Our automation team builds its own handling equipment for the group's machining plants. Operators there still lift steel trays of parts by hand between washers, benches and carts, so we want a hand-guided pneumatic assist manipulator arm on a wheeled base.

1. We will build about 60 a year in our own workshop. Aim for 9,000 euros each in parts and labour. Plant fitters must be able to renew wear parts from catalogue stock.
2. It carries trays of up to 50 kg. Weights vary from tray to tray, and nobody will set a dial. Moving a tray up or down should take no more than 50 N.
3. Each tray has a flat rim, 60 mm wide and 2 to 4 mm thick. Four 22 mm holes lie in the middle of the rim, at 540 x 1000 mm, with 60 mm free below. Parts lie at least 30 mm inside the rim and may stand 40 mm above it.
4. A hanging tray must stay held if the air fails or someone presses the wrong button. If the load is lost, the tool may rise 0.5 m at most.
5. Rims lie between 0.35 and 1.35 m above the floor. We need 1.75 m of reach from the centre of the base at every height, over at least 300 degrees. Trays go in past machine door posts and must turn through at least 300 degrees.
6. Operators push on the handle with up to 200 N in any direction, with a full tray at full reach. The machine must not tip.
7. With the air off, the arm must keep its height and must not swing under a 100 N push at the handle.
8. It is moved empty between stations, with a push of up to 400 N. Floors fall by up to 20 mm across the base.
9. In use, the base stays within 1.8 x 1.5 m and the whole machine under a 3.5 m ceiling. Total mass is 800 kg at most, for the goods lift.
10. The only supply at the stations is compressed air at 6 bar, in 12 mm tube. There is no electricity.

## Design

**Fifty kilos at two metres, on a base that rolls**

The hard part of this brief is leverage. I budget 45 kg for the tool, 25 for the forearm, 25 for the head that carries it, 40 for the links, and 405 for base, column and turret. With a counterweight of about 45 kg, the machine comes to roughly 585 kg.

A rope balancer would be cheaper, but a tray on a rope swings when it is pushed past a door post, so the arm must be rigid. For the lift I compare a carriage on a mast with a parallelogram. At 1.75 m, tray and tool put 95 x 9.81 x 1.75 = 1.6 kN m on the carriage. On plain guides 300 mm apart that is 5.4 kN at each, and at a friction of 0.1 the operator would fight 1.1 kN. The parallelogram turns on ball bearings and keeps the tool level, so I take it.

The links are 1180 mm long and swing from 32.5 degrees down to 30 up, which gives 1180 x (0.537 + 0.5) = 1224 mm of travel. A vertical elbow axis 150 mm beyond the head's pins and an 800 mm forearm let the tool come round a post. Reach is 2130 mm with the links level and 1945 at the lowest point. The pivot has to stand high, at 2485 mm, with a long drop tube below the forearm. The price is a forearm only 1.45 m above the floor, under the knee's foam, when the tool is fully down. Heads can strike it there, so foam at least 20 mm thick covers its underside and the flank without hoses. At the knee a slotted block is pushed up over the gusset, which holds it, and covers that flank up to the pipe's middle. The first 220 mm from the elbow axis, where the hoses rise, the knee's pipe on the hose side and the bend itself stay bare. Heads can still strike those, so covers for them have to be drawn before release.

On castors alone the machine would tip about a line 350 mm from its centre. Base, column and turret would need some 640 kg just to balance a full tray and a 200 N push, and with the arm's 180 that is over the 800 kg limit. So four legs carry screw jacks at 1452 x 1162 mm. The ballast, a 760 x 770 x 30 plate under the deck, weighs 135 kg. About the line of the feet it holds down 135 x 9.81 x 0.581 = 770 N m, and the tray at full reach lifts 50 x 9.81 x 1.549 = 760. The rest of the base carries the arm. By the weight budget the centre of pressure stays about 100 mm inside the feet, with the push in its worst direction.

**Keeping the weight out of the hands**

One air cylinder pulls down on the upper link's tail, 335 mm behind the pivot. It stands within about 3 degrees of upright. The load's lever and the cylinder's lever therefore shrink together as the links tilt, and the pull changes by at most 2.5% over the stroke, or some 30 N at the tool. Three steel discs on the same tail, 760 mm out, take 29 kg off the tool end.

At rated load the cylinder must pull (145 x 1.18 + 12 - 44.5 x 0.76) x 9.81 / 0.335 = 4.4 kN. A 160 bore with a 32 rod gives 1.93 kN per bar, so it needs 2.3 bar. A 125 bore would need 3.8 bar and leave only 1.2 in hand at the 5 bar where I shut the machine down. Sealed valves at 3.2 bar would let it lift about 100 kg. But 50 kg too many lift another 760 N m, and under the push the feet have only 0.1 x 635 x 9.81 = 620 in hand. So the two valves cap the lift at about 70 kg, which is 2.6 bar by the weight budget: 20 kg too many lift only 20 x 9.81 x 1.549 = 304 N m. The lift regulator stays below them, at 2.5 bar. Each kilogram over budget at the arm's end takes 1.18 x 9.81 / 0.335 = 35 N, or 0.018 of the 0.2 bar that the regulator has above a full tray, so all three are set once the arm is weighed. The linkage uses 348 of the 350 mm stroke in little height, so the cylinder is a short build to order. Besides the knee's foam block, it is the one bought wear item that isn't a shelf part. A catalogue cylinder with a spring-applied rod lock must replace it; room for its extra length, its friction, and how it lets go without dropping the arm once the air has leaked away, have to be worked out.

Nobody sets a load pressure. While a blocking valve holds the cylinder shut, its own pressure passes into a small memory volume. A relay regulator then holds that pressure, and the arm floats at what it has just weighed.

The upper link is 60 x 50 x 5 tube in S355. Beyond its tail plates it bends under 1420 N x 0.99 m, about 110 MPa. Each pivot has two double-row 4206 bearings. Their worst case is the forearm folded sideways: 868 N m shared by two pivots over 80 mm adds 5.4 kN to a direct share of 3.6. That is 9 kN against a static rating of 20.8.

The operator turns slew, elbow and wrist by hand, each on two opposed taper roller bearings. The arm puts 2.6 kN m on the slew joint. With the rollers' middles 139 mm apart, each bearing carries 19 kN. The column, 152 x 8 tube, sees 21 MPa, and about 30 beside its hand hole. Its lean matters more: about 1.7 mrad, or 4 mm at the tool.

One bought caliper serves all three joints. Springs clamp it with 2400 N and air frees it. At a friction of 0.35 it holds 2 x 0.35 x 2400 x 0.205 = 344 N m on the 450 mm slew disc, 235 on the elbow's 320 and 168 on the wrist's 240. Pegs in the discs guard the hoses; they won't stop a fast swing, so buffers that can must be added, sized for the loaded arm.

**Holding a tray that must not drop**

Suction cups would let go with the air, and hooks need room beside the tray. The holes are already there, so a 20 mm stem enters each one. A spring drives a mandrel between two 8 mm balls, which then stand out to 25 mm under the rim. They rest on a straight land, so the load can't push the mandrel back; only air withdraws it. If a stem lies hard against one side of its hole, the far ball catches by only 0.5 mm and the near one carries.

Two plunger valves on the frame switch with the rim 12 mm under the stems' flanges. A hanging tray lies 26.5 to 28.5 mm under them, so it can't press either. A third valve, which switches at 36 mm, signals that a tray is there. Release needs both set-down valves, a button for each hand, and a cylinder pressure within 0.1 bar of empty. Two aluminium bars under the frame leave 44 mm above the rim. The middle one meets taller parts before its tube does, and the rear one guards its member against parts that overhang the rim. Two upright guide bars stand at the back.

**Sixty a year, from plate and tube**

Patterns for castings would not pay back at this volume, and 9,000 euros leaves no room for them. The structure is laser- or plasma-cut plate and sawn tube, welded. Joint faces, pin bores and bearing seats are finished after welding, because the heat moves them. The column is the exception: it is welded in a jig, its pilot has 0.6 mm of play, and the jacks set the slew axis plumb. The slew and elbow spindles get a ring of plate welded on. Turned from one 156 mm bar, the slew spindle would start at 36 kg instead of 15.

The supply tube rises through the column and the slew spindle's 25 mm bore. Hand holes in column and barrel let a fitter renew it. A sleeved loom of nine tubes follows the lower link and forearm, with slack loops at elbow and wrist.

Assembly runs upward: deck, legs, column, ballast, castors, neck, slew joint, turret, fork. Links, head, cylinder and discs follow, then forearm, tool, valves and hoses. The valves are mounted on a plate at the bench, which then goes into its box. Caps and pins come out from the side to renew a pivot.

**Against the list**

1. Cost: not costed; parts and hours have to be priced against your 9,000 euros. Welded plate and tube, welded-on flanges and one caliper type serve it. Catalogue wear parts: met for bearings, seals, valves and brake calipers; missed for the cylinder, which is made to order, for the knee's foam block, which is cut to drawing, and for the brake discs, the cylinder's pins, the stems and the mandrels, which we make. May your stores keep the block and those we make?
2. 50 kg: met at 2.3 bar. Hand force: I estimate 40 N with the low-friction cylinder; to be tested with the one that replaces it. The linkage takes 30 of the 50 N, so that one's friction, counted twice because it also falsifies the weighing, and the regulator's error may together come to 20 x 1.18 / 0.335 = 70 N at the rod.
3. Trays: met. The stems reach 52 mm below the rim, and parts have 44 mm above it.
4. Hold: met. Springs keep the balls out without air, and the release buttons do nothing while a tray hangs. Rise after a lost load: estimated at 0.2 to 0.45 m; to be tested. If the part-present signal fails, the tool sinks a little before it locks.
5. Heights: met, 0.27 to 1.50 m, or from 0.32 with the jacks fully down. Reach: met, 1.945 m at the worst height. Slew 350 degrees and wrist 335: met. Door posts: not shown; the elbow swings 150 degrees each way, but the tray's way in has to be drawn for your doors. May we have their sizes?
6. Tipping: met on the weight budget, 100 mm inside the feet. Strength under the push is to be proof-loaded.
7. Air off: the blocking valve shuts the air in and so holds the height; how far the arm sinks over hours, as seals leak, is to be tested. Any sinking is a miss, until the rod lock is in. Swing: met at a friction of 0.35, where the slew brake slips at 344 / 2.57 = 134 N; the pads must keep at least 0.27.
8. Moving: the push uprights see about 92 MPa at 400 N; rolling is to be tested. Floor: met, as the jacks reach 50 mm below the castors.
9. Base: met, 1.62 x 1.33 m over the jack handles. Height: met, 3.17 m with the arm fully up and the jacks fully down. Mass: 585 kg by the budget, perhaps 670 at these plate thicknesses; to be weighed.
10. Supply: met. The inlet takes your 12 mm tube, the machine runs on air down to 5 bar, and nothing in it is electric.

Some things rest on the operator. The machine must not lift on its castors, and nothing prevents it. A plunger valve at each jack, all four in series with the start button, must keep the arm locked until every foot carries load; how they feel the load, as the feet have only 0.3 mm of play, and how their signal passes the slew joint have to be worked out. They can't guard it after the start, as the foot opposite a full tray may lift under the push, so the tray must be off, and the arm folded in and stopped, before the jacks are raised. On its castors the machine tips under a full tray at full reach, even with the arm stopped. The arm must be raised before it passes the legs and push handle. Near the ends of the elbow's swing the tool can touch the column. None of this is settled: a latch that keeps the jacks down under a tray, bumpers for the legs and push handle, and pegs that shorten the elbow's swing have yet to be worked out.

The model below doesn't have the jack valves and the rod lock yet. Its release waits for both, for the other open points above, and for your answers on the spares and the doors.

design.py (build123d, millimetres) builds the pieces and their assembly, and ends with product, the parts list, where each made piece names the folder of its shop programs. Its other words: bodies: what moves as one, the first standing still; joins: how the copies of a body hold; joints: a tree, each at 0 in the pose drawn; stops: copies that meet at the end of a range; loops: pins that close a linkage; followers: pushed along until they touch; cables: drawn only; order: each copy with the way it comes from, and how far; show: about six seconds of the product at work; carries: the load of its use; yearly: how many are made in a year; spec: the ratings, loads, sizes and flows of such a product; drives: what moves each axis; tools: tool points with their payload; tolerances: datums, sizes and fits that matter, by piece. Part 1 of 6:

FILE: design.py
"""Mobile pneumatic assist manipulator: wheeled base, column, turret, balanced parallelogram, forearm and gripper frame."""
import math
from functools import cache

from build123d import *


SLEW, DIP, ELBOW, TWIST = -51, 32.5, -49.5, 35.5
RISE = 30  # the links' highest slope
ELBOW_SWING = 150  # each way from straight

# Base
DECK_L, DECK_W, DECK_T, DECK_Z = 1000, 800, 10, 200
RAIL, RAIL_WALL = 50, 3
BEAM_W, BEAM_H, BEAM_WALL, BEAM_X = 70, RAIL, 5, 255  # under the inner ends of the legs' sleeves
BALLAST_L, BALLAST_W, BALLAST_T, BALLAST_R = 760, 770, 30, 8
BALLAST_SCREW_Y, SOCKET_WAY = 250, 45  # a socket reaches the legs' clamp screws through the ballast
PAD_L, PAD_W, PAD_T = 110, 100, 12
CASTOR_X, CASTOR_Y = (DECK_L - PAD_L) / 2, (DECK_W - PAD_W) / 2
CASTOR_H, CASTOR_PLATE, CASTOR_HOLES, CASTOR_TRAIL = 128, (100, 85, 5), (80, 60), 38
WHEEL_D, WHEEL_W, WHEEL_HUB, AXLE_D, CASTOR_SHEET = 100, 40, 42, 12, 4
CASTOR_TURN = 180
DIAGONAL = math.degrees(math.atan2(DECK_W, DECK_L))
LEG_ANGLES = (DIAGONAL, 180 - DIAGONAL, 180 + DIAGONAL, -DIAGONAL)
SLEEVE_W, SLEEVE_H, SLEEVE_WALL, SLEEVE_FROM, SLEEVE_TO = 50, 60, 4, 320, 625
LEG_W, LEG_H, LEG_WALL, LEG_FROM, JACK_R = 40, 50, 5, 375, 930
LEG_CLAMPS = (400, 470)  # two screws lift each leg against the roof of its sleeve
LEG_Z = DECK_Z + SLEEVE_H - SLEEVE_WALL - LEG_H / 2
JACK_NUT_D, JACK_NUT_H = 45, 62
JACK_D, JACK_PITCH, JACK_L = 20, 2.5, 300  # threaded from its shoulder on the foot to its top
FOOT_D, FOOT_HUB, FOOT_H = 84, 36, 30
FOOT_PIN, FOOT_PIN_L, FOOT_RECESS, FOOT_CLIP, FOOT_PLAY = 12, 24, (24, 10), (11.5, 1, 1.1), 0.3  # the foot swivels; DIN 471 groove, ring, groove width
FOOT_GROOVE = FOOT_RECESS[1] - FOOT_PLAY - FOOT_CLIP[2] - FOOT_H
TOMMY_D, TOMMY_L, TOMMY_Z, TOMMY_THREAD, TOMMY_TURNS = 8, 110, 316, 16, (-5, 100, 25, -22)
KNOB_D, KNOB_L, PLUG_GRIP = 14, 40, 0.6
PUSH_D, PUSH_WALL, PUSH_X, PUSH_Y, PUSH_BAR_L = 32, 2.5, -472, 200, 520
PUSH_KNEE, PUSH_LEAN, PUSH_TOP, PUSH_BEND = 640, 30, 100, 96

# Column and neck
COLUMN_FOOT = (460, 400, 20)
FOOT_VENT = 100  # vent and drain
COLUMN_BOLTS = [(x, y) for x in (-197, 0, 197) for y in (-167, 0, 167) if x or y]
COLUMN_D, COLUMN_WALL, COLUMN_L, NECK_L, NECK_CAP_T = 152, 8, 1155, 126, 30
NECK_BEVEL = 7  # on the cap; the butt weld fills it through the neck's wall, and is ground flush and tested
GUSSET_L, GUSSET_H, GUSSET_TOP, GUSSET_T = 150, 300, 20, 12
RIB_L, RIB_H, RIB_T, RIB_ANGLES = 40, 85, 10, (30, 150, 270)
FLANGE_D, FLANGE_T, FLANGE_CIRCLE = 245, 22, 205
FLANGE_PILOT, PILOT_H, PILOT_PLAY, NECK_BORE, FORK_BORE = 110, 5, 0.15, 90, 25  # joint faces and pilots are finished after welding
COLUMN_PLAY, TUBE_PLAY = 0.6, 4  # for a pilot in the column's flange, which stays as welded, and for a plug in a raw tube
DOWEL_D, DOWEL_L, DOWEL_PLAY = 8, 30, 0.1  # clocks the fork to the cylinder's lug
HAND_HOLE, HAND_HOLE_Z = 50, 550  # on the far side of column and barrel, to thread the supply hose
NECK_BOLTS = range(0, 360, 60)
FORK_BOLTS = [22.5 + 45 * k for k in range(8)]
INLET_Z, G_HALF, G_EIGHTH = 480, (20.955, 1.814), (9.73, 0.907)  # ISO 228 G1/2 and G1/8, diameter and pitch
COLUMN_Z = DECK_Z + COLUMN_FOOT[2]
JOINT_Z = COLUMN_Z + COLUMN_L + FLANGE_T
NECK_CAP_Z = JOINT_Z + FLANGE_T + NECK_L
SLEW_DISC_Z = NECK_CAP_Z + NECK_CAP_T

# Taper roller bearings (bore, outside, width, cup width), lip seals (shaft, outside, width)
# KM nuts (thread, pitch, outside, width) with their MB washers to DIN 5406 (thickness, tab, ring, over the tabs)
T32016, T32014, T32012, T32008 = (80, 125, 29, 22), (70, 110, 25, 19), (60, 95, 23, 17.5), (40, 68, 19, 14.5)
SLEW_SEAL, ELBOW_SEAL, WRIST_SEAL = (100, 125, 12), (70, 95, 10), (50, 68, 8)
KM14, KM12, KM8 = (70, 2, 92, 12, 1.5, 8, 85, 98), (60, 2, 80, 11, 1.5, 8, 73, 86), (40, 1.5, 58, 9, 1.25, 6, 50, 62)
KEYWAY_DEPTH, KEYWAY_BACK, SEAL_GAP = 3.5, 3, 2
TIGHT, EASY, SNUG = 0.02, 0.02, 0.005  # housings are N7 on their cups, spindles g6 in their cones, bosses K7 on the ball bearings
COLLAR_PLAY, WELD_BEVEL = 0.2, 4  # a flange of plate slips onto its spindle or hub, up to a step, and is welded in V grooves or by a fillet

# Brakes: one caliper for all three discs
DISC_T, DISC_PLAY, SLEW_DISC_D, ELBOW_DISC_D, WRIST_DISC_D = 6, 0.4, 450, 320, 240
SLEW_PEG_R, ELBOW_PEG_R, WRIST_PEG_R, PEG_HOLES, SLEW_PEG, PEG = 162, 102, 62, 12, 12, 10  # safety stops of class 12.9
CALIPER_IN, CALIPER_OUT, CALIPER_W, CALIPER_JAW, CALIPER_POT, CALIPER_INSET = 27, 46, 64, 27, 55, 20
CALIPER_SCREWS = ((35, -20), (35, 20))
PAD_GUIDE, CALIPER_PORT_Z, BRAKE_PAD_D, BRAKE_GAP = 50, -44, 36, 1.2  # two opposed pads
SLEW_BRAKE_R, ELBOW_BRAKE_R, WRIST_BRAKE_R = (d / 2 - CALIPER_INSET for d in (SLEW_DISC_D, ELBOW_DISC_D, WRIST_DISC_D))
BRACKET_T, FIN_W, SLEW_FIN_T, WRIST_FIN_T, FIN_GAP, WRIST_PEG_AT = 10, 10, 25, 12, 2, 120

# Slewing joint; heights from the underside of the spindle's flange
SLEW_SPINDLE_Z = SLEW_DISC_Z + DISC_T
SLEW_FLANGE_D, SLEW_FLANGE_T, SLEW_CIRCLE, SLEW_SCREWS = 156, 12, 128, range(0, 360, 45)
SLEW_PILOT, SLEW_PILOT_H, SLEW_BORE, SLEW_UPPER_CUP, SLEW_COLLAR, HUB_COLLAR = 70, 16, 25, 184, 96, (150, 148)
SLEW_BEVEL, SLEW_NECK, SLEW_LAND_Z = 5, 98, 20  # the flange is welded through in a K groove, below the seal's land, and the upper seam is dressed to R5
SLEW_STEP_Z, SLEW_SHOULDER_R = SLEW_FLANGE_T - SLEW_BEVEL, 1  # the flange's stop, and the radius under the lower cone's corner
HUB_UP, HUB_FLANGE_D, HUB_FLANGE_T, HUB_CIRCLE, HUB_SCREWS = 29, 225, 26, 195, range(0, 360, 60)
HUB_PILOT, HUB_D, HUB_L, HUB_SEAT, HUB_NIPPLE_Z, HUB_GREASE_WAY = 138, 132, 180, 1, 16, 56
HUB_BORE, HUB_SHOULDER = 102, (114, 10)  # the shoulders leave both cages free, and an edge of each cup to drive it out
SLEW_LOWER_CONE = HUB_UP + SLEW_SEAL[2] + SEAL_GAP
SLEW_NUT = SLEW_UPPER_CUP + T32014[2]

# Turret and fork
PLATE_Z, PLATE_T, TONGUE_L, TONGUE_W = SLEW_SPINDLE_Z + HUB_UP + HUB_FLANGE_T - HUB_SEAT, 20, 350, 150
HUB_PILOT_TOP = HUB_FLANGE_T + PLATE_T - 2 * HUB_SEAT
BARREL_Z, BARREL_L, BARREL_WALL = PLATE_Z + PLATE_T, 435, 6
BARREL_HOSE = (150, 1900)  # angle and height of the supply hose's way out
STAY_TO, STAY_H, STAY_Y, STAY_T = 212, 102, 16, 10
SPACER_T = PLATE_Z - (SLEW_DISC_Z + DISC_T / 2 + CALIPER_JAW)
LUG_X, LUG_H, LUG_R, LUG_T, LUG_PLAY, BUSH_D, BUSH_L = -290, 54, 28, 40, 1, 34, 15
SADDLE_L, SADDLE_Y, SADDLE_DEPTH, SADDLE_T, SADDLE_SCREW_X = 160, 92, 34, 12, 68
TANK_D, TANK_L, TANK_Z, TANK_FEET, TANK_PORTS, TANK_SEAM = 110, 235, 1897, (-78, 18), (-48, -7, 46), 94
BOX_W, BOX_H, BOX_D, BOX_Z, BOX_FEET, BOX_WALL_HOLES = 300, 400, 146, 1870, (-110, 110), (250, 350)
SHEET_T, SHEET_R, LID_D, LID_PLAY, LID_SCREW_Y, LID_SCREW_Z = 2, 2, 24, 1, 170, 134
FORK_JOINT_Z = BARREL_Z + BARREL_L + FLANGE_T
FORK_Z, PIVOT_Z, FORK_TOP = FORK_JOINT_Z + FLANGE_T, 2485, 2640
FORK_L, FORK_W, CHEEK_T, FORK_SHOULDER = 166, 130, 12, (40, 26)
FORK_GAP = FORK_W - 2 * CHEEK_T
FORK_HOLES = ((-66, 90, 10), (0, -98, 6))  # from the upper pin, and diameter
ROOF_L, FORK_WEB_H = 80, 110

# Parallelogram
LINK_L, PIN_GAP, LINK_W, UPPER_H, LOWER_H, LINK_WALL = 1180, 175, 60, 50, 60, 5
ROD_ARM, WEIGHT_ARM, TAIL_FRONT, TAIL_R, TAIL_END_R, SIDE_T = 335, 760, 155, 48, 35, 10
ROOT_L, ROOT_H = 228, 72
WEIGHT_D, WEIGHT_T, WEIGHT_BOLT, WEIGHT_HOLE, WEIGHT_SINK = 350, 19.7, 20, 20.5, 30  # plate of 20, skimmed so that three go between the tail plates with their paint
PIN_D, PIN_PLAY, PIN_SHORT, PIN_CAP_D, PIN_CAP_T = 30, 0.03, 1, 40, 6
PIN_THREAD, PIN_CAP_SINK = 13, 13.5  # M6 in each end, and its ISO 10642 countersink
CAP_SEAT, CAP_FIT, CAP_PLAY = 36, 0.05, 0.5  # a cap's sleeve carries the pin in the cheek and clamps the inner ring
BOSS_D, BOSS_L, B4206, CIRCLIP = 76, 100, (30, 62, 20), (65, 2, 2.15)  # DIN 472 groove, ring, groove width
DISTANCE_D, DISTANCE_COLLAR = 38, (61.4, 6)  # the collar keeps the sleeve in line for the pin
BEARING_Y, BOSS_SEAT = BOSS_L / 2 - B4206[2], B4206[1] - SNUG
TAIL_W = LINK_W + 2 * SIDE_T

# Lift cylinder, 160 x 350; heights from its foot pin
CYL_BORE, CYL_TUBE, CYL_CAP, CYL_ROD, CYL_THREAD, CYL_TIES = 160, 170, 180, 32, 27, 140
CLEVIS_Z, REAR_CAP_Z, FRONT_CAP_Z, GLAND_Z = 54, (74, 117), (441, 474), 495
DOME_D, DOME_NOSE, DOME_Z, EYE_POCKET = 130, 66, 513, 54  # the rod eye's collar sinks into the dome at the end of the stroke
CLEVIS_W, CLEVIS_BASE, CLEVIS_APEX, CLEVIS_R = TAIL_W, 120, 57, 27
PISTON_BORE, ROD_BUSH_D, ROD_SEAL_D = 24, 38, 42
CYL_ROOM, PISTON_T, CYL_VENT_R, CYL_PORT_Y, CYL_PORT_Z = (84, 466), 32, 62, 104, 472
CUSHION_D, CUSHION_L, RUPTURE_H = 52, (17, 7), 32  # rear and front: a sleeve on the piston shuts the pocket that leads to the port
EYE_D, EYE_W, EYE_BALL, EYE_BALL_W, EYE_H, EYE_NECK, EYE_COLLAR = 70, 25, 50.8, 37, 110, 40, (50, 15, 41)  # ISO 8139, M27 x 2 with a bore of 30; the collar's diameter, height and flats
EYE_THREAD, ROD_THREAD = 51, 45  # screwed home on the rod's shoulder
ROD_PIN = (-ROD_ARM * math.cos(math.radians(DIP)), PIVOT_Z + ROD_ARM * math.sin(math.radians(DIP)))
CYL_SPAN = Vector(ROD_PIN[0] - LUG_X, 0, ROD_PIN[1] - BARREL_Z - LUG_H)
CYL_L = CYL_SPAN.length

# Head and elbow joint; the head is measured from its upper pin, the joint from the underside of the spindle's flange
HEAD_LUG, HEAD_DEPTH, HEAD_NOSE, HEAD_BROW, NOSE_Z, ELBOW_X = 42, 213, 205, (62, -46), -140, 150
ELBOW_Z, BLOCK_UP, BLOCK_H = -250, 37, 79
ELBOW_FLANGE_D, ELBOW_FLANGE_T, ELBOW_CIRCLE, ELBOW_SCREWS = 184, 18, 156, (45, 90, 135, 225, 270, 315)
ELBOW_PILOT, ELBOW_BORE, ELBOW_UPPER_CUP, ELBOW_DISC_CIRCLE, DISC_SCREWS = 60, 25, 90, 120, range(0, 360, 60)
ELBOW_COLLAR = (83, 80)  # the flange hangs on the step between the two
ELBOW_LOWER_CONE = BLOCK_UP + ELBOW_SEAL[2] + SEAL_GAP
ELBOW_NUT = ELBOW_UPPER_CUP + T32012[2]
ELBOW_NIPPLE_Z = (ELBOW_LOWER_CONE + T32012[2] + ELBOW_UPPER_CUP) / 2
DUST_CAP_H, HEAD_WEB_H, HOSE_EYE = 18, 140, (26, 44)

# Forearm and wrist joint; the joint is measured downward from the end of the drop tube
ARM_FLANGE_T, ARM_TUBE, ARM_WALL, ARM_BACK, ARM_JOINT, ARM_PLATE_T, ARM_CAP_T = 15, 80, 5, -30, 538, 8, 5
FORE_L, PIPE_D, PIPE_WALL, PIPE_BEND, DROP = 800, 76, 5, 63, 540  # the corner is a butt-weld elbow to EN 10253-2, 2D
ARM_Z = -ARM_FLANGE_T - ARM_TUBE / 2
KNEE_FROM, KNEE_H, KNEE_RAKE, KNEE_TOE = 597, 41, 34, 20
FOAM_T, ARM_PAD, KNEE_PAD = 20, (220, 310), (552, 176)  # for heads: where each pad starts, and its length; the loom rises before the first
WRIST_HUB_DOWN, WRIST_HUB_D, WRIST_HUB_L, TOOL_FLANGE_D, WRIST_FLANGE_T, TOOL_CIRCLE = 21, 89, 130, 150, 20, 120
WRIST_BORE, WRIST_COLLAR, WRIST_LOWER_CUP, WRIST_DISC_CIRCLE, WRIST_NIPPLE_Z, TOOL_SCREWS = 16, 85, 129, 78.5, 60, range(0, 360, 60)
TOOL_PILOT, TOOL_RECESS, NUT_ROOM, POST_BORE = 90, 6, (KM8[7] + 6, 9), 44  # the lock nut and its washer's tabs stand out of the hub, into the post's flange
WRIST_UPPER_CONE = WRIST_HUB_DOWN + WRIST_SEAL[2] + SEAL_GAP
WRIST_NUT = WRIST_LOWER_CUP + T32008[2]

# Tool; heights from the top of the frame
POST, POST_WALL, POST_L, POST_FLANGE_T, POST_FOOT = 60, 4, 434, 18, (110, 8)
FRAME_W, FRAME_L, FRAME_TUBE, FRAME_WALL, CORNER, CORNER_T = 620, 1080, 40, 3, 100, 20
GRIP_X, GRIP_Y = FRAME_W / 2 - 40, FRAME_L / 2 - 40
REST_L, BACK_REST_L, REST_W, REST_H = 520, 410, 60, 35
REST_SCREW_X, REST_SINK, REST_Y = 150, (11, 16), (0, (FRAME_L - FRAME_TUBE) / 2)
GUIDE_BAR, GUIDE_X, GUIDE_SCREWS, GUIDE_PAD_L = (30, 20, 225), (-320, -65), (-12, -28), 70
SENSOR_X, SENSOR_PORTS, SENSOR_SWITCH, SENSOR_BODY = (FRAME_W - FRAME_TUBE) / 2, (28, 42), 2, 60
PRESENT_Y = 410  # the part-present valve stands beside a stem, where neither frame nor tray sags
SENSOR_NUT, SENSOR_ADJUST = (18, 6), 5  # each plunger valve is screwed up or down so far, to a gauge on the stems' flanges, and locked
TOOL_PAD = (30, 36, 12)  # carries a thread on the frame's thin wall
GRIP_PLATE, GRIP_PLATE_T, GRIP_PLATE_HOLES = 76, 6, 58
GRIP_CYL, GRIP_CYL_L, GRIP_HOLES, GRIP_ROD, GRIP_ROD_OUT, GRIP_PORT, GRIP_STROKE = 36, 47, 22, 10, 6, 6, 10  # ISO 21287, 20 bore
GRIP_THREAD, GRIP_THREAD_L, M5_PORT = 6, 11, (5, 0.8)  # in the rod, and the ports' diameter and pitch
STEM_D, STEM_L, STEM_FLANGE, STEM_FLATS, STEM_SINK, NOSE_D, NOSE_L = 20, 60, (45, 8), 35, (8, 4.5), 6, 8
# The stems enter holes of 22 in a wall of 2 to 4 until the first flange sits on it; two opposite balls in each then stand out to 25 under the wall
BALL_D, BALL_HOLE, BALL_Z, BALL_OUT, BALL_LIP, BALL_ANGLES = 8, 8.1, 42, 2.5, (7.1, 0.8), (0, 180)
BALL_SLOPE = 8  # their holes fall toward the mandrel, so that the freed balls roll back in
# The arm's twist and play (8 mrad) and a stand out of level (3.5) leave a set-down plunger up to 9 off. With both pressed, no flange is over 24 off,
# and every ball is under the wall. Work that hangs on the balls lies 26.5 to 28.5 under the flanges.
SEATED, PRESENT = 12, 36  # how far under the flanges the work switches the set-down valves and the part-present valve
CLAMP_W, CLAMP_H, CLAMP_T, CLAMP_BOLTS = 110, 78, 10, (80, 52)
HANDLE_D, HANDLE_WALL, HANDLE_Y, HANDLE_Z, HANDLE_X, HANDLE_LEAN, HANDLE_L, HANDLE_BEND = 28, 3, 160, 380, 322, 12, 425, 42
SHOULDER_L, SHOULDER_H, SHOULDER_T = 72, 55, 6
CROSSBAR_D, CROSSBAR_WALL, CROSSBAR_AT = 22, 2, (95, 408)
POD_W, POD_H, POD_WALL, POD_L, POD_AT, POD_VENT_X = 30, 40, 2.5, 150, 245, 35
BUTTON_PITCH, BUTTON_THREAD, BEZEL_D, BUTTON_D, MUSHROOM_D = 28, (12, 0.75), 18, 13, 24
POD_WINDOW, POD_WINDOW_R, POD_COVER, POD_SCREW_X = (112, 19), 4, (132, 22, 2), 61  # in the box's back
BUTTON_VALVE, BUTTON_SOCKET, BUTTON_PORT_Y, JOG_PORT_X, POD_ENTRY, POD_ENTRY_Z = (20, 18, 12), 6, 6.3, 5, 19, -6.3
SHELF_L, SHELF_T, SHELF_X, SHELF_VALVES = 120, 5, 170, (-90, 0, 90)  # interlock, grip valve, shuttle valve

# Valves in the box, seen from its lid
VALVE, VALVE_SCREW_X, VALVE_PORT_X, VALVE_BODY_H, PORT_Z = (90, 30, 30), 38, 14, 45, 22
VALVE_PLATE = (270, 376, 6)
VALVE_Z = SHEET_T + VALVE_PLATE[2]
PILOT, THIRD, OUT, IN, RESET = range(-2, 3)  # a valve's ports, along its top: OUT is joined to THIRD at rest, and to IN by PILOT, which RESET opposes
PILOT_REGULATOR, RELAY_REGULATOR, MANIFOLD, MEMORY, MEMORY_ROOM = 50, 66, (30, 110), 56, (40, 80)
PILOTS_AT, RELAY_AT, MANIFOLD_AT, MEMORY_AT = ((8, 78), (-88, 32)), (100, 20), (100, -100), (0, 20)  # the pilot regulators: lift, empty
SELECTOR, BRAKE_VALVE, SUPPLY_SENSOR, START_TIMER, FLOAT_TIMER, WEIGH_VALVE, LIFT_VALVE, LIFT_SAFETY, OVERSPEED_VALVE, EMPTY_VALVE = range(10)
VALVES_AT = ((-88, -50), (-88, -136), (8, -84), (-88, -170), (8, -50), (8, -170), (-88, -16), (8, 135), (8, -136), (-88, -84))
SAFETY_AT, SAFETY_VALVE = (RELAY_AT[0], 125), 44
SMALL_GROMMET, LARGE_GROMMET = (20, 15), (30, 24)
BOX_ENTRIES = ((RELAY_AT[0], 1, VALVE_Z + PORT_Z), (MANIFOLD_AT[0], -1, VALVE_Z + PORT_Z), (40, 1, 100), (-5, 1, 100), (30, -1, 100))  # x, top or bottom, z
LOOM_ENTRY = (-60, 1, 85)
FILTER_Y, FILTER_Z, FILTER_SCREW_Z = 40, 72, 32

# Hoses
LOOM_D, CLIP_W, CLIP_T, CLIP_REACH, TIE_W, TIE_T = 22, 15, 2, 24, 4.8, 1.2
LINK_CLIPS, ARM_CLIPS = (330, 620, 880), (300, 480)
BRAKE_HOSE_D, BRAKE_CLIP_REACH, BRAKE_CLIPS = 10, 14, (330, 650)  # on the far side of the upper link

# ISO metric screws: pitch, tap drill, clearance hole, cap head, key, nut across flats, nut height
METRIC = {3: (0.5, 2.5, 3.4, 5.5, 2.5, 5.5, 2.4), 4: (0.7, 3.3, 4.5, 7, 3, 7, 3.2), 5: (0.8, 4.2, 5.5, 8.5, 4, 8, 4.7), 6: (1, 5, 6.6, 10, 5, 10, 5.2),
          8: (1.25, 6.8, 9, 13, 6, 13, 6.8), 10: (1.5, 8.5, 11, 16, 8, 16, 8.4), 12: (1.75, 10.2, 13.5, 18, 10, 18, 10.8), 14: (2, 12, 15.5, 21, 12, 21, 12.8),
          16: (2, 14, 17.5, 24, 14, 24, 14.8), 20: (2.5, 17.5, 22, 30, 17, 30, 18)}
CLEAR = {d: row[2] for d, row in METRIC.items()}
RIVET_NUT = {4: (6, 9, 1, 10, 4.5), 6: (9, 13, 1.5, 14, 6.5), 10: (13, 19, 2, 22.5, 10)}  # for thin walls: hole, head, its height, shank, thread
EDGE = 0.5  # the chamfer round plates that are too large to tumble
VENT = 4  # lets the air out of closed tubes while they are welded

UP, DOWN = (Align.CENTER, Align.CENTER, Align.MIN), (Align.CENTER, Align.CENTER, Align.MAX)
FLIP, STAND = Rot(180, 0, 0), Rot(90, 0, 0)
X, Y, Z = Vector(1, 0, 0), Vector(0, 1, 0), Vector(0, 0, 1)
SIDES = (-1, 1)


def sin(angle):
    return math.sin(math.radians(angle))


def cos(angle):
    return math.cos(math.radians(angle))


def facing(origin, z_dir, x_dir=None):
    return Plane(origin=origin, x_dir=x_dir, z_dir=z_dir).location


def ring(circle, angles, z=0):
    return [Rot(0, 0, a) * Pos(circle / 2, 0, z) for a in angles]


def grid(dx, dy, z=0):
    return [Pos(i * dx / 2, j * dy / 2, z) for i in SIDES for j in SIDES]


def half_section(*corners):
    """Half a section through the z axis, from (diameter, z) corners; a third figure chamfers that corner."""
    with BuildSketch(Plane.XZ) as section:
        Polygon(*[(c[0] / 2, c[1]) for c in corners], align=None)
        for d, z, size in (c for c in corners if len(c) == 3):
            chamfer(section.vertices().sort_by_distance((d / 2, z, 0))[0], size)
    return section.sketch


def outline(*corners, plane=Plane.XY):
    """A flat outline from (x, y) corners; a third figure rounds that corner."""
    with BuildSketch(plane) as flat:
        Polygon(*[c[:2] for c in corners], align=None)
        for x, y, radius in (c for c in corners if len(c) == 3):
            fillet(flat.vertices().sort_by_distance((x, y, 0))[0], radius)
    return flat.sketch


def hollow_section(w, h, wall, plane=Plane.YZ):
    """Cold-formed rectangular tube, with corners of twice the wall."""
    with BuildSketch(plane) as section:
        RectangleRounded(w, h, 2 * wall)
        RectangleRounded(w - 2 * wall, h - 2 * wall, wall, mode=Mode.SUBTRACT)
    return section.sketch


def pipe_section(d, wall, plane=Plane.XY):
    with BuildSketch(plane) as section:
        Circle(d / 2)
        Circle(d / 2 - wall, mode=Mode.SUBTRACT)
    return section.sketch


def hexagon(across, z=0):
    with BuildSketch(Plane.XY.offset(z)) as section:
        RegularPolygon(across / 2, 6, major_radius=False)
    return section.sketch


def bore(d, depth):
    """A blind hole, down from the current places."""
    Cylinder(d / 2, depth, align=DOWN, mode=Mode.SUBTRACT)


def tapped(d, depth):
    """A blind tapped hole, down from the current places; its drill goes three pitches deeper."""
    bore(d, depth)
    bore(METRIC[d][1], depth + 3 * METRIC[d][0])


def rims(plate):
    """The outer edges of both faces of a plate that is being built."""
    faces = plate.faces().sort_by(Axis.Z)
    return faces[0].outer_wire().edges() + faces[-1].outer_wire().edges()


def mitre(length, width):
    """The plan of a frame member that is mitred at both ends, its long side toward +y."""
    return outline((-length / 2, width / 2), (length / 2, width / 2), (length / 2 - width, -width / 2), (width - length / 2, -width / 2))


def plain_plate(length, width, t):
    with BuildPart() as plate:
        Box(length, width, t, align=UP)
    return plate.part


def plain_tube(w, h, wall, length):
    with BuildPart() as tube:
        extrude(hollow_section(w, h, wall), amount=length / 2, both=True)
    return tube.part


def plain_ring(outside, inside, length, edge=0.3):
    with BuildPart() as part:
        revolve(half_section((inside, 0, edge), (outside, 0, edge), (outside, length, edge), (inside, length, edge)), axis=Axis.Z)
    return part.part


def bent_tube(d, wall, corners, radius):
    with BuildPart() as tube:
        with BuildLine() as path:
            FilletPolyline(*corners, radius=radius)
        sweep(pipe_section(d, wall, Plane(corners[0], z_dir=Vector(corners[1]) - Vector(corners[0]))), path=path.wire())
    return tube.part


# ---------------------------------------------------------------- base
LEG_CLAMP_PLACES = [Rot(0, 0, a) * Pos(r, 0, 0) for a in LEG_ANGLES for r in LEG_CLAMPS]


def make_deck():
    with BuildPart() as deck:
        with BuildSketch():
            RectangleRounded(DECK_L, DECK_W, 3)
        extrude(amount=DECK_T)
        chamfer(rims(deck), EDGE)
        with Locations(*COLUMN_BOLTS):
            Hole(CLEAR[16] / 2)
        with Locations(*LEG_CLAMP_PLACES):
            Hole(10 / 2)  # M10
    return deck.part


def deck_rail(length):
    with BuildPart() as rail:
        add(plain_tube(RAIL, RAIL, RAIL_WALL, length))
        extrude(mitre(length, RAIL), amount=RAIL, both=True, mode=Mode.INTERSECT)
        with Locations(facing((0, -RAIL / 2, 0), -Y)):
            bore(VENT, 2 * RAIL_WALL)
    return rail.part


def make_side_rail():
    return deck_rail(DECK_L)


def make_end_rail():
    return deck_rail(DECK_W)


def make_cross_beam():
    with BuildPart() as beam:
        add(plain_tube(BEAM_W, BEAM_H, BEAM_WALL, DECK_W - 2 * RAIL))
        with Locations(*[Pos(s * BALLAST_SCREW_Y, 0, -BEAM_H / 2) * FLIP for s in SIDES]):
            bore(RIVET_NUT[10][0], 2 * BEAM_WALL)
    return beam.part


def make_ballast():
    with BuildPart() as ballast:
        with BuildSketch() as plan:
            Rectangle(BALLAST_L, BALLAST_W)
            with Locations(*LEG_CLAMP_PLACES):
                Circle(SOCKET_WAY / 2, mode=Mode.SUBTRACT)
            fillet(plan.face().outer_wire().vertices().filter_by(lambda corner: abs(corner.X) > BALLAST_L / 2 - EDGE), BALLAST_R)
        extrude(amount=BALLAST_T)
        chamfer(ballast.edges().filter_by(Plane.XY), EDGE)
        with Locations(*grid(2 * BEAM_X, 2 * BALLAST_SCREW_Y)):
            Hole(CLEAR[10] / 2)
    return ballast.part


def make_castor_pad():
    with BuildPart() as pad:
        with BuildSketch():
            RectangleRounded(PAD_L, PAD_W, 5)
        extrude(amount=PAD_T)
        with Locations(*grid(*CASTOR_HOLES)):
            Hole(8 / 2)  # M8
    return pad.part


def make_leg_sleeve():
    with BuildPart() as sleeve:
        extrude(hollow_section(SLEEVE_W, SLEEVE_H, SLEEVE_WALL, Plane.YZ.offset(SLEEVE_FROM)), amount=SLEEVE_TO - SLEEVE_FROM)
        with Locations(*[Pos(r, 0, -SLEEVE_H / 2) * FLIP for r in LEG_CLAMPS]):
            bore(16, 2 * SLEEVE_WALL)  # the clamp screws pass
    return sleeve.part


def make_outrigger():
    with BuildPart() as leg:
        extrude(hollow_section(LEG_W, LEG_H, LEG_WALL, Plane.YZ.offset(LEG_FROM)), amount=JACK_R - LEG_FROM - 12)
        with Locations((JACK_R, 0)):
            Hole(JACK_NUT_D / 2)  # coped to the nut
    return leg.part


def make_jack_nut():
    return plain_ring(JACK_NUT_D, JACK_D, JACK_NUT_H, 1)  # tapped M20


def make_jack_screw():
    root, _, wide = FOOT_CLIP
    with BuildPart() as screw:  # M20 above its shoulder, which lies on z = 0
        revolve(half_section((0, -FOOT_PIN_L), (FOOT_PIN, -FOOT_PIN_L, 0.5), (FOOT_PIN, FOOT_GROOVE), (root, FOOT_GROOVE), (root, FOOT_GROOVE + wide), (FOOT_PIN, FOOT_GROOVE + wide),
                             (FOOT_PIN, 0), (JACK_D, 0, 1), (JACK_D, JACK_L, 1), (0, JACK_L)), axis=Axis.Z)
        with Locations(facing((0, 0, TOMMY_Z - FOOT_H), X)):
            Hole(TOMMY_D / 2 + 0.1)
    return screw.part


def make_tommy_bar():
    with BuildPart() as bar:
        revolve(half_section((0, -TOMMY_L / 2), (TOMMY_D, -TOMMY_L / 2, 0.5), (TOMMY_D, TOMMY_L / 2, 0.5), (0, TOMMY_L / 2)), axis=Axis.Z)  # M8 at both ends
    return bar.part


def make_jack_foot():
    with BuildPart() as foot:
        revolve(half_section((0, 0), (FOOT_D, 0, 1), (FOOT_D, 6), (FOOT_HUB, FOOT_H - 8), (FOOT_HUB, FOOT_H, 1), (0, FOOT_H)), axis=Axis.Z)
        with Locations(FLIP):
            CounterBoreHole(FOOT_PIN / 2 + 0.1, FOOT_RECESS[0] / 2, FOOT_RECESS[1])
    return foot.part


PUSH_PATH = [(0, 0, 0), (0, 0, PUSH_KNEE), (-PUSH_TOP * sin(PUSH_LEAN), 0, PUSH_KNEE + PUSH_TOP * cos(PUSH_LEAN))]
PUSH_BAR_AT = Vector(PUSH_PATH[2]) + Vector(-sin(PUSH_LEAN), 0, cos(PUSH_LEAN)) * 7


def make_push_upright():
    with BuildPart() as upright:
        add(bent_tube(PUSH_D, PUSH_WALL, PUSH_PATH, PUSH_BEND))
        with Locations(facing(PUSH_BAR_AT, Y)):
            Hole(PUSH_D / 2)  # coped to the bar
        with Locations(facing((PUSH_D / 2, 0, 30), X)):
            bore(VENT, PUSH_D / 2)
    return upright.part


def make_push_bar():
    with BuildPart() as bar:
        extrude(pipe_section(PUSH_D, PUSH_WALL), amount=PUSH_BAR_L / 2, both=True)
    return bar.part


# ---------------------------------------------------------------- column and neck
def make_column_foot():
    with BuildPart() as foot:
        with BuildSketch():
            RectangleRounded(*COLUMN_FOOT[:2], 6)
            Circle(FOOT_VENT / 2, mode=Mode.SUBTRACT)
        extrude(amount=COLUMN_FOOT[2])
        chamfer(rims(foot), EDGE)
        with Locations(*COLUMN_BOLTS):
            Hole(CLEAR[16] / 2)
    return foot.part


def make_column():
    with BuildPart() as column:
        extrude(pipe_section(COLUMN_D, COLUMN_WALL), amount=COLUMN_L)
        with Locations(facing((0, COLUMN_D / 2, INLET_Z), Y)):
            bore(G_HALF[0], 2 * COLUMN_WALL)  # G1/2 for the inlet valve
        with Locations(facing((0, COLUMN_D / 2, HAND_HOLE_Z), Y)):
            bore(HAND_HOLE, 2 * COLUMN_WALL)
    return column.part


def triangle(length, height, top, t):
    with BuildPart() as plate:
        extrude(outline((0, 0), (length, 0), (length, 8), (top, height), (0, height)), amount=t)
    return plate.part


def make_column_gusset():
    return triangle(GUSSET_L, GUSSET_H, GUSSET_TOP, GUSSET_T)


def make_flange_rib():
    return triangle(RIB_L, RIB_H, 5, RIB_T)


def socket_flange(d, t, pilot, circle, angles, hole):
    """Its joint face lies on z = 0; the bore takes the pilot of its mate."""
    with BuildPart() as flange:
        add(plain_ring(d, pilot, t, 1))
        with Locations(*ring(circle, angles)):
            Hole(hole / 2)
    return flange.part


def pilot_flange(d, t, pilot, inside, circle, angles, hole):
    """Its joint face lies on z = 0, with the pilot below."""
    with BuildPart() as flange:
        revolve(half_section((inside, -PILOT_H, 0.5), (pilot, -PILOT_H, 1), (pilot, 0), (d, 0, 1), (d, t, 1), (inside, t, 0.5)), axis=Axis.Z)
        with Locations(*ring(circle, angles)):
            Hole(hole / 2)
    return flange.part


def make_column_flange():
    return socket_flange(FLANGE_D, FLANGE_T, FLANGE_PILOT, FLANGE_CIRCLE, NECK_BOLTS, CLEAR[14])


def make_neck_flange():
    return pilot_flange(FLANGE_D, FLANGE_T, FLANGE_PILOT - COLUMN_PLAY, NECK_BORE, FLANGE_CIRCLE, NECK_BOLTS, CLEAR[14])


def make_neck():
    with BuildPart() as neck:
        extrude(pipe_section(COLUMN_D, COLUMN_WALL), amount=NECK_L)
    return neck.part


def make_neck_cap():
    plug = COLUMN_D - 2 * COLUMN_WALL - TUBE_PLAY
    with BuildPart() as cap:
        revolve(half_section((SLEW_PILOT, -PILOT_H, 1), (plug, -PILOT_H, 1), (plug, 0), (COLUMN_D, 0, NECK_BEVEL), (COLUMN_D, NECK_CAP_T, 1), (SLEW_PILOT, NECK_CAP_T, 1)), axis=Axis.Z)
        with Locations(*ring(SLEW_CIRCLE, SLEW_SCREWS, NECK_CAP_T)):
            tapped(12, 20)
    return cap.part


# ---------------------------------------------------------------- the three swivels
def thread_span(nut, back):
    """Where the lock nut's thread begins and ends, for a cone whose back lies at that height."""
    return back - 1, back + nut[4] + nut[3] + 3


def threaded_end(nut, back, inside):
    """The corners of a spindle from its last bearing seat on: relief, thread and end face.."""
    d, (start, end) = nut[0], thread_span(nut, back)
    root = d - 1.6 * nut[1]
    return (d - EASY, start - 4), (root, start - 4), (root, start), (d, start), (d, end, 1.5), (inside, end, 1)


def keyway(nut, back):
    """The slot for the tab washer, to be cut from a spindle.."""
    with BuildPart() as slot:
        with BuildSketch(Plane((nut[0] / 2 - KEYWAY_DEPTH, 0, back - KEYWAY_BACK + 20), x_dir=Z, z_dir=X)):
            SlotCenterToCenter(40, nut[5])
        extrude(amount=2 * KEYWAY_DEPTH)
    return slot.part


SLEW_SEATS = ((T32016[0] - EASY, SLEW_LOWER_CONE, SLEW_LOWER_CONE + T32016[2] + 2), (T32014[0] - EASY, SLEW_UPPER_CUP - 4, SLEW_NUT - 5))
ELBOW_SEATS = ((T32012[0] - EASY, ELBOW_LOWER_CONE, ELBOW_NUT - 5),)
WRIST_SEATS = ((T32008[0] - EASY, WRIST_UPPER_CONE, WRIST_NUT - 5),)
SLEW_HUB_SEATS = ((T32016[1] - TIGHT, 0, SLEW_LOWER_CONE + T32016[2] - HUB_UP), (T32014[1] - TIGHT, SLEW_UPPER_CUP - HUB_UP, HUB_L))
WRIST_HUB_SEATS = ((T32008[1] - TIGHT, 0, WRIST_UPPER_CONE + T32008[2] - WRIST_HUB_DOWN), (T32008[1] - TIGHT, WRIST_LOWER_CUP - WRIST_HUB_DOWN, WRIST_HUB_L - TOOL_RECESS))


def collar(sizes, t, play=0):
    """The corners of the stepped seat between a flange of that thickness and its spindle or hub, bevelled for a weld at each face.."""
    large, small = (d + play for d in sizes)
    return (large, 0, WELD_BEVEL), (large, t / 3), (small, t / 3), (small, t, WELD_BEVEL)


def make_slew_spindle():
    pilot, (lower, upper) = SLEW_PILOT - PILOT_PLAY, SLEW_SEATS
    with BuildPart() as spindle:
        revolve(half_section((SLEW_BORE, -SLEW_PILOT_H, 1), (pilot, -SLEW_PILOT_H, 1), (pilot, 0), (SLEW_COLLAR, 0, 1), (SLEW_COLLAR, SLEW_STEP_Z),
                             (SLEW_NECK, SLEW_STEP_Z), (SLEW_NECK, SLEW_LAND_Z - 1), (SLEW_SEAL[0], SLEW_LAND_Z),
                             (SLEW_SEAL[0], lower[1], 1.5), lower[:2], lower[::2], (lower[0] - 4, lower[2] + 6), (lower[0] - 4, upper[1], 1), upper[:2],
                             *threaded_end(KM14, SLEW_NUT, SLEW_BORE)), axis=Axis.Z)
        fillet(spindle.edges().filter_by(GeomType.CIRCLE).sort_by_distance((0, lower[0] / 2, lower[1]))[0], SLEW_SHOULDER_R)
    return spindle.part - keyway(KM14, SLEW_NUT)


def make_slew_flange():
    seat, root = SLEW_COLLAR + COLLAR_PLAY, SLEW_NECK + COLLAR_PLAY
    with BuildPart() as flange:
        revolve(half_section((seat, 0, SLEW_BEVEL), (SLEW_FLANGE_D, 0, 1), (SLEW_FLANGE_D, SLEW_FLANGE_T, 1),
                             (root + 2 * SLEW_BEVEL, SLEW_FLANGE_T), (root, SLEW_STEP_Z), (seat, SLEW_STEP_Z)), axis=Axis.Z)
        with Locations(*ring(SLEW_CIRCLE, SLEW_SCREWS)):
            Hole(CLEAR[12] / 2)
    return flange.part


HUB_NIPPLE = facing((0, HUB_FLANGE_D / 2, HUB_NIPPLE_Z), Y)


def make_slew_hub():
    (large, _, lower), (small, upper, _) = SLEW_HUB_SEATS
    (shoulder, free), pilot = HUB_SHOULDER, HUB_PILOT - PILOT_PLAY
    with BuildPart() as hub:
        revolve(half_section((large, 0, 1), *collar(HUB_COLLAR, HUB_FLANGE_T), (pilot, HUB_FLANGE_T), (pilot, HUB_PILOT_TOP), (HUB_D, HUB_PILOT_TOP + 8), (HUB_D, HUB_L, 1.5),
                             (small, HUB_L, 1), (small, upper), (HUB_BORE, upper), (HUB_BORE, lower + free), (shoulder, lower + free), (shoulder, lower), (large, lower)), axis=Axis.Z)  # cup seats
        with Locations(HUB_NIPPLE):  # grease way
            bore(METRIC[6][1], HUB_GREASE_WAY)
    return hub.part


def make_hub_flange():
    with BuildPart() as flange:
        revolve(half_section((HUB_FLANGE_D, 0, 1), (HUB_FLANGE_D, HUB_FLANGE_T, 1), *collar(HUB_COLLAR, HUB_FLANGE_T, COLLAR_PLAY)[::-1]), axis=Axis.Z)
        with Locations(*ring(HUB_CIRCLE, HUB_SCREWS)):
            Hole(12 / 2)  # M12
        with Locations(HUB_NIPPLE):  # M6 for the grease nipple
            bore(6, 8)
            bore(METRIC[6][1], HUB_GREASE_WAY)
    return flange.part


def make_elbow_spindle():
    pilot, (seat,) = ELBOW_PILOT - PILOT_PLAY, ELBOW_SEATS
    with BuildPart() as spindle:
        revolve(half_section((ELBOW_BORE, -PILOT_H, 1), (pilot, -PILOT_H, 1), (pilot, 0), *collar(ELBOW_COLLAR, ELBOW_FLANGE_T),
                             (ELBOW_SEAL[0], ELBOW_FLANGE_T), (ELBOW_SEAL[0], seat[1], 1), seat[:2], *threaded_end(KM12, ELBOW_NUT, ELBOW_BORE)), axis=Axis.Z)
    return spindle.part - keyway(KM12, ELBOW_NUT)


def make_elbow_flange():
    with BuildPart() as flange:
        revolve(half_section((ELBOW_FLANGE_D, 0, 1), (ELBOW_FLANGE_D, ELBOW_FLANGE_T, 1), *collar(ELBOW_COLLAR, ELBOW_FLANGE_T, COLLAR_PLAY)[::-1]), axis=Axis.Z)
        with Locations(*ring(ELBOW_CIRCLE, ELBOW_SCREWS)):
            Hole(10 / 2)  # M10
        with Locations(*ring(ELBOW_DISC_CIRCLE, DISC_SCREWS)):
            Hole(6 / 2)  # M6
    return flange.part


BLOCK_SHOULDERS, BLOCK_BORE, BLOCK_SEAT = (ELBOW_LOWER_CONE + T32012[2], ELBOW_UPPER_CUP), 86, T32012[1] - TIGHT
BLOCK_L, BLOCK_TOP, DUST_CAP_PLUG = 2 * (HEAD_NOSE - ELBOW_X), BLOCK_UP + BLOCK_H, BLOCK_SEAT + 0.09


def make_elbow_block():
    (lower, upper), seat = BLOCK_SHOULDERS, BLOCK_SEAT
    with BuildPart() as block:
        with Locations((0, 0, BLOCK_UP)):
            Box(BLOCK_L, FORK_GAP, BLOCK_H, align=UP)
        revolve(half_section((0, BLOCK_UP), (seat + 1, BLOCK_UP), (seat, BLOCK_UP + 0.5), (seat, lower), (BLOCK_BORE, lower), (BLOCK_BORE, upper), (seat, upper),
                             (seat, BLOCK_TOP - 0.5), (seat + 1, BLOCK_TOP), (0, BLOCK_TOP)), axis=Axis.Z, mode=Mode.SUBTRACT)  # cup seats
        with Locations(facing((BLOCK_L / 2, 0, ELBOW_NIPPLE_Z), X)):
            bore(6, 16)  # M6 for the grease nipple
    return block.part


def make_dust_cap():
    plug = DUST_CAP_PLUG  # pressed in, and levered out by the chamfer under its rim
    with BuildPart() as cap:
        revolve(half_section((90, -7), (plug, -7, 0.5), (plug, 0), (100, 0, 1.5), (100, DUST_CAP_H, 3), (0, DUST_CAP_H), (0, DUST_CAP_H - 3), (90, DUST_CAP_H - 3)), axis=Axis.Z)
    return cap.part


def make_wrist_spindle():
    plug, (seat,) = PIPE_D - 2 * PIPE_WALL - TUBE_PLAY / 2, WRIST_SEATS
    with BuildPart() as spindle:
        revolve(half_section((WRIST_BORE, -30, 1), (plug, -30, 1), (plug, 0), (PIPE_D, 0), (PIPE_D, 6, 1), (WRIST_SEAL[0], 6), (WRIST_SEAL[0], seat[1], 1), seat[:2],
                             *threaded_end(KM8, WRIST_NUT, WRIST_BORE)), axis=Axis.Z)
    return spindle.part - keyway(KM8, WRIST_NUT)


def make_wrist_hub():
    (seat, _, upper), (_, lower, end) = WRIST_HUB_SEATS
    step = WRIST_HUB_L - WRIST_FLANGE_T
    with BuildPart() as hub:
        revolve(half_section((seat, 0, 0.5), (WRIST_HUB_D, 0, 0.5), (WRIST_HUB_D, step), (WRIST_COLLAR, step), (WRIST_COLLAR, end, 1), (seat, end, 0.5),
                             (seat, lower), (60, lower), (60, upper), (seat, upper)), axis=Axis.Z)  # cup seats
        with Locations(*[p * FLIP for p in ring(WRIST_DISC_CIRCLE, DISC_SCREWS)]):
            tapped(5, 9)
        with Locations(facing((0, -WRIST_HUB_D / 2, WRIST_NIPPLE_Z), -Y)):
            bore(6, 18)  # M6 for the grease nipple
    return hub.part


def make_wrist_flange():
    """Its joint face lies on z = 0."""
    seat = WRIST_COLLAR + COLLAR_PLAY
    with BuildPart() as flange:
        revolve(half_section((TOOL_PILOT, 0, 1), (TOOL_FLANGE_D, 0, 1), (TOOL_FLANGE_D, WRIST_FLANGE_T, 1), (seat, WRIST_FLANGE_T, 0.5), (seat, TOOL_RECESS), (TOOL_PILOT, TOOL_RECESS)), axis=Axis.Z)
        with Locations(*ring(TOOL_CIRCLE, TOOL_SCREWS)):
            Hole(CLEAR[10] / 2)
    return flange.part


def brake_disc(d, middle, peg, peg_r, circle, angles, hole):
    peg_hole = peg + DISC_PLAY
    with BuildPart() as disc:
        with BuildSketch():
            Circle(d / 2)
            Circle(middle / 2, mode=Mode.SUBTRACT)
            with PolarLocations(peg_r, PEG_HOLES):  # for stop pegs
                Circle(peg_hole / 2, mode=Mode.SUBTRACT)
            with Locations(*ring(circle, angles)):
                Circle(hole / 2, mode=Mode.SUBTRACT)
        extrude(amount=DISC_T)
        chamfer(rims(disc) + disc.edges().filter_by(GeomType.CIRCLE).filter_by(lambda edge: math.isclose(2 * edge.radius, peg_hole)), EDGE)
    return disc.part


def make_slew_disc():
    return brake_disc(SLEW_DISC_D, SLEW_PILOT + DISC_PLAY, SLEW_PEG, SLEW_PEG_R, SLEW_CIRCLE, SLEW_SCREWS, CLEAR[12])


def make_elbow_disc():
    return brake_disc(ELBOW_DISC_D, ELBOW_SEAL[0] + DISC_PLAY, PEG, ELBOW_PEG_R, ELBOW_DISC_CIRCLE, DISC_SCREWS, CLEAR[6])

def make_wrist_disc():
    return brake_disc(WRIST_DISC_D, 60, PEG, WRIST_PEG_R, WRIST_DISC_CIRCLE, DISC_SCREWS, CLEAR[5])


# ---------------------------------------------------------------- turret and fork
def make_turret_plate():
    with BuildPart() as plate:
        with BuildSketch() as plan:
            Circle(FLANGE_D / 2)
            with Locations((-TONGUE_L / 2, 0)):
                RectangleRounded(TONGUE_L, TONGUE_W, 20)
            fillet(plan.vertices().group_by(Axis.X)[2], 30)
        extrude(amount=PLATE_T)
        chamfer(rims(plate), EDGE)
        with Locations(FLIP):
            CounterBoreHole(HUB_PILOT / 2, HUB_FLANGE_D / 2 + 1, HUB_SEAT)
        with Locations(*ring(HUB_CIRCLE, HUB_SCREWS)):
            Hole(CLEAR[12] / 2)
        with Locations(*[(-SLEW_BRAKE_R - x, y) for x, y in CALIPER_SCREWS]):
            Hole(CLEAR[8] / 2)
    return plate.part


def make_barrel():
    angle, z = BARREL_HOSE
    with BuildPart() as barrel:
        extrude(pipe_section(COLUMN_D, BARREL_WALL), amount=BARREL_L)
        with Locations(Rot(0, 0, angle) * facing((COLUMN_D / 2, 0, z - BARREL_Z), X)):
            bore(HAND_HOLE, 2 * BARREL_WALL)
    return barrel.part


def make_barrel_flange():
    with BuildPart() as flange:
        add(socket_flange(FLANGE_D, FLANGE_T, FLANGE_PILOT, FLANGE_CIRCLE, FORK_BOLTS, CLEAR[12]))
        with Locations((0, -FLANGE_CIRCLE / 2)):
            Hole(DOWEL_D / 2)
    return flange.part


def make_fork_flange():
    with BuildPart() as flange:
        add(pilot_flange(FLANGE_D, FLANGE_T, FLANGE_PILOT - PILOT_PLAY, FORK_BORE, FLANGE_CIRCLE, FORK_BOLTS, CLEAR[12]))
        with Locations((0, FLANGE_CIRCLE / 2)):
            Hole((DOWEL_D + DOWEL_PLAY) / 2)
    return flange.part


STAY_FROM = math.sqrt((COLUMN_D / 2) ** 2 - STAY_Y ** 2)


def make_tongue_stay():
    return triangle(STAY_TO - STAY_FROM, STAY_H, 8, STAY_T)


def make_cylinder_lug():
    with BuildPart() as lug:
        with BuildSketch():
            with Locations((0, -LUG_H / 2)):
                Rectangle(2 * LUG_R, LUG_H)
            Circle(LUG_R)
        extrude(amount=LUG_T)
        Hole(BUSH_D / 2)
    return lug.part


def make_saddle():
    with BuildPart() as saddle:
        with BuildSketch():
            with Locations((0, SADDLE_Y - SADDLE_DEPTH / 2)):
                RectangleRounded(SADDLE_L, SADDLE_DEPTH, 3)
            Circle(COLUMN_D / 2, mode=Mode.SUBTRACT)
            with Locations(*[(s * HUB_CIRCLE / 2 * cos(60), SADDLE_Y) for s in SIDES]):  # a key passes to the turret's screws
                SlotOverall(30, 14, rotation=90, mode=Mode.SUBTRACT)
        extrude(amount=SADDLE_T / 2, both=True)
        with Locations(*[facing((s * SADDLE_SCREW_X, SADDLE_Y, 0), Y) for s in SIDES]):
            tapped(6, 13)
    return saddle.part


def stop_fin(height, root, t, peg):
    """Hangs from y = 0."""
    half, tip = FIN_W / 2, peg - FIN_GAP
    with BuildPart() as fin:
        extrude(outline((-root / 2, 0), (-half, tip - height), (-half, -height), (half, -height), (half, tip - height), (root / 2, 0)), amount=t)
    return fin.part


def make_slew_fin():
    return stop_fin(PLATE_Z - SLEW_SPINDLE_Z - FIN_GAP, 60, SLEW_FIN_T, SLEW_PEG)


def caliper_plate(start, t):
    """A plate over the caliper's end, from `start` to its back."""
    with BuildPart() as plate:
        extrude(outline((start, -CALIPER_W / 2), (CALIPER_OUT, -CALIPER_W / 2, 5), (CALIPER_OUT, CALIPER_W / 2, 5), (start, CALIPER_W / 2)), amount=t)
        with Locations(*CALIPER_SCREWS):
            Hole(CLEAR[8] / 2)
    return plate.part


def make_caliper_spacer():
    return caliper_plate(-CALIPER_IN, SPACER_T)


def make_elbow_bracket():
    return caliper_plate(FORK_W / 2 - ELBOW_BRAKE_R, BRACKET_T)


def make_wrist_bracket():
    with BuildPart() as bracket:
        add(caliper_plate(26 - WRIST_BRAKE_R, BRACKET_T))
        with Locations((-WRIST_BRAKE_R, 0)):
            Hole(PIPE_D / 2)
    return bracket.part


def make_wrist_fin():
    return stop_fin(CALIPER_JAW - DISC_T / 2 - FIN_GAP, 36, WRIST_FIN_T, PEG)


def make_fork_cheek():
    half, foot, top = FORK_L / 2, FORK_Z - PIVOT_Z, FORK_TOP - PIVOT_Z
    with BuildPart() as cheek:
        extrude(outline((-half, foot), (half, foot), (half, top - FORK_SHOULDER[1], 15), (half - FORK_SHOULDER[0], top, 30),
                        (FORK_SHOULDER[0] - half, top, 30), (-half, top - FORK_SHOULDER[1], 15)), amount=CHEEK_T)
        chamfer(rims(cheek), EDGE)
        with Locations((0, 0), (0, -PIN_GAP)):
            Hole(CAP_SEAT / 2)
        for x, y, d in FORK_HOLES:
            with Locations((x, y)):
                Hole(d / 2)
    return cheek.part


def make_fork_roof():
    return plain_plate(ROOF_L, FORK_GAP, CHEEK_T)


def make_fork_web():
    return plain_plate(FORK_GAP, FORK_WEB_H, CHEEK_T)


def tray(width, height, depth):
    """Folded from one blank: a floor on z = 0 and four walls that meet corner to corner."""
    outer = SHEET_R + SHEET_T
    with BuildPart() as folded:
        Box(width - 2 * outer, height - 2 * outer, SHEET_T, align=UP)
        for angle, reach, length in ((0, width, height), (90, height, width), (180, width, height), (270, height, width)):
            with BuildSketch(Plane.XZ.rotated((0, 0, angle))):
                with Locations((reach / 2 - outer, outer)):
                    Circle(outer)
                    Circle(SHEET_R, mode=Mode.SUBTRACT)
                    Rectangle(outer, outer, align=(Align.MIN, Align.MAX), mode=Mode.INTERSECT)
            extrude(amount=length / 2 - outer, both=True)
            with Locations(Rot(0, 0, angle) * Pos((reach - SHEET_T) / 2, 0, outer)):
                Box(SHEET_T, length - 2 * SHEET_T - 1, depth - outer, align=UP)
    return folded.part


def regulator_screws(size):
    return [Pos(s * (size / 2 - 6), s * (size / 2 - 6)) for s in SIDES]


VALVE_SCREWS = [Pos(s * VALVE_SCREW_X, 0) for s in SIDES]
MANIFOLD_SCREWS = [Pos(s * 10, s * (MANIFOLD[1] / 2 - 6)) for s in SIDES]
PILOT_PLACES = [Pos(at) * Rot(0, 0, 90) for at in PILOTS_AT]
BOX_LONG_SCREWS = ([place * p for place in PILOT_PLACES for p in regulator_screws(PILOT_REGULATOR)] + [Pos(MANIFOLD_AT) * p for p in MANIFOLD_SCREWS]
                   + [Pos(at) * p for at, size in ((RELAY_AT, RELAY_REGULATOR), (SAFETY_AT, SAFETY_VALVE), (MEMORY_AT, MEMORY)) for p in regulator_screws(size)])
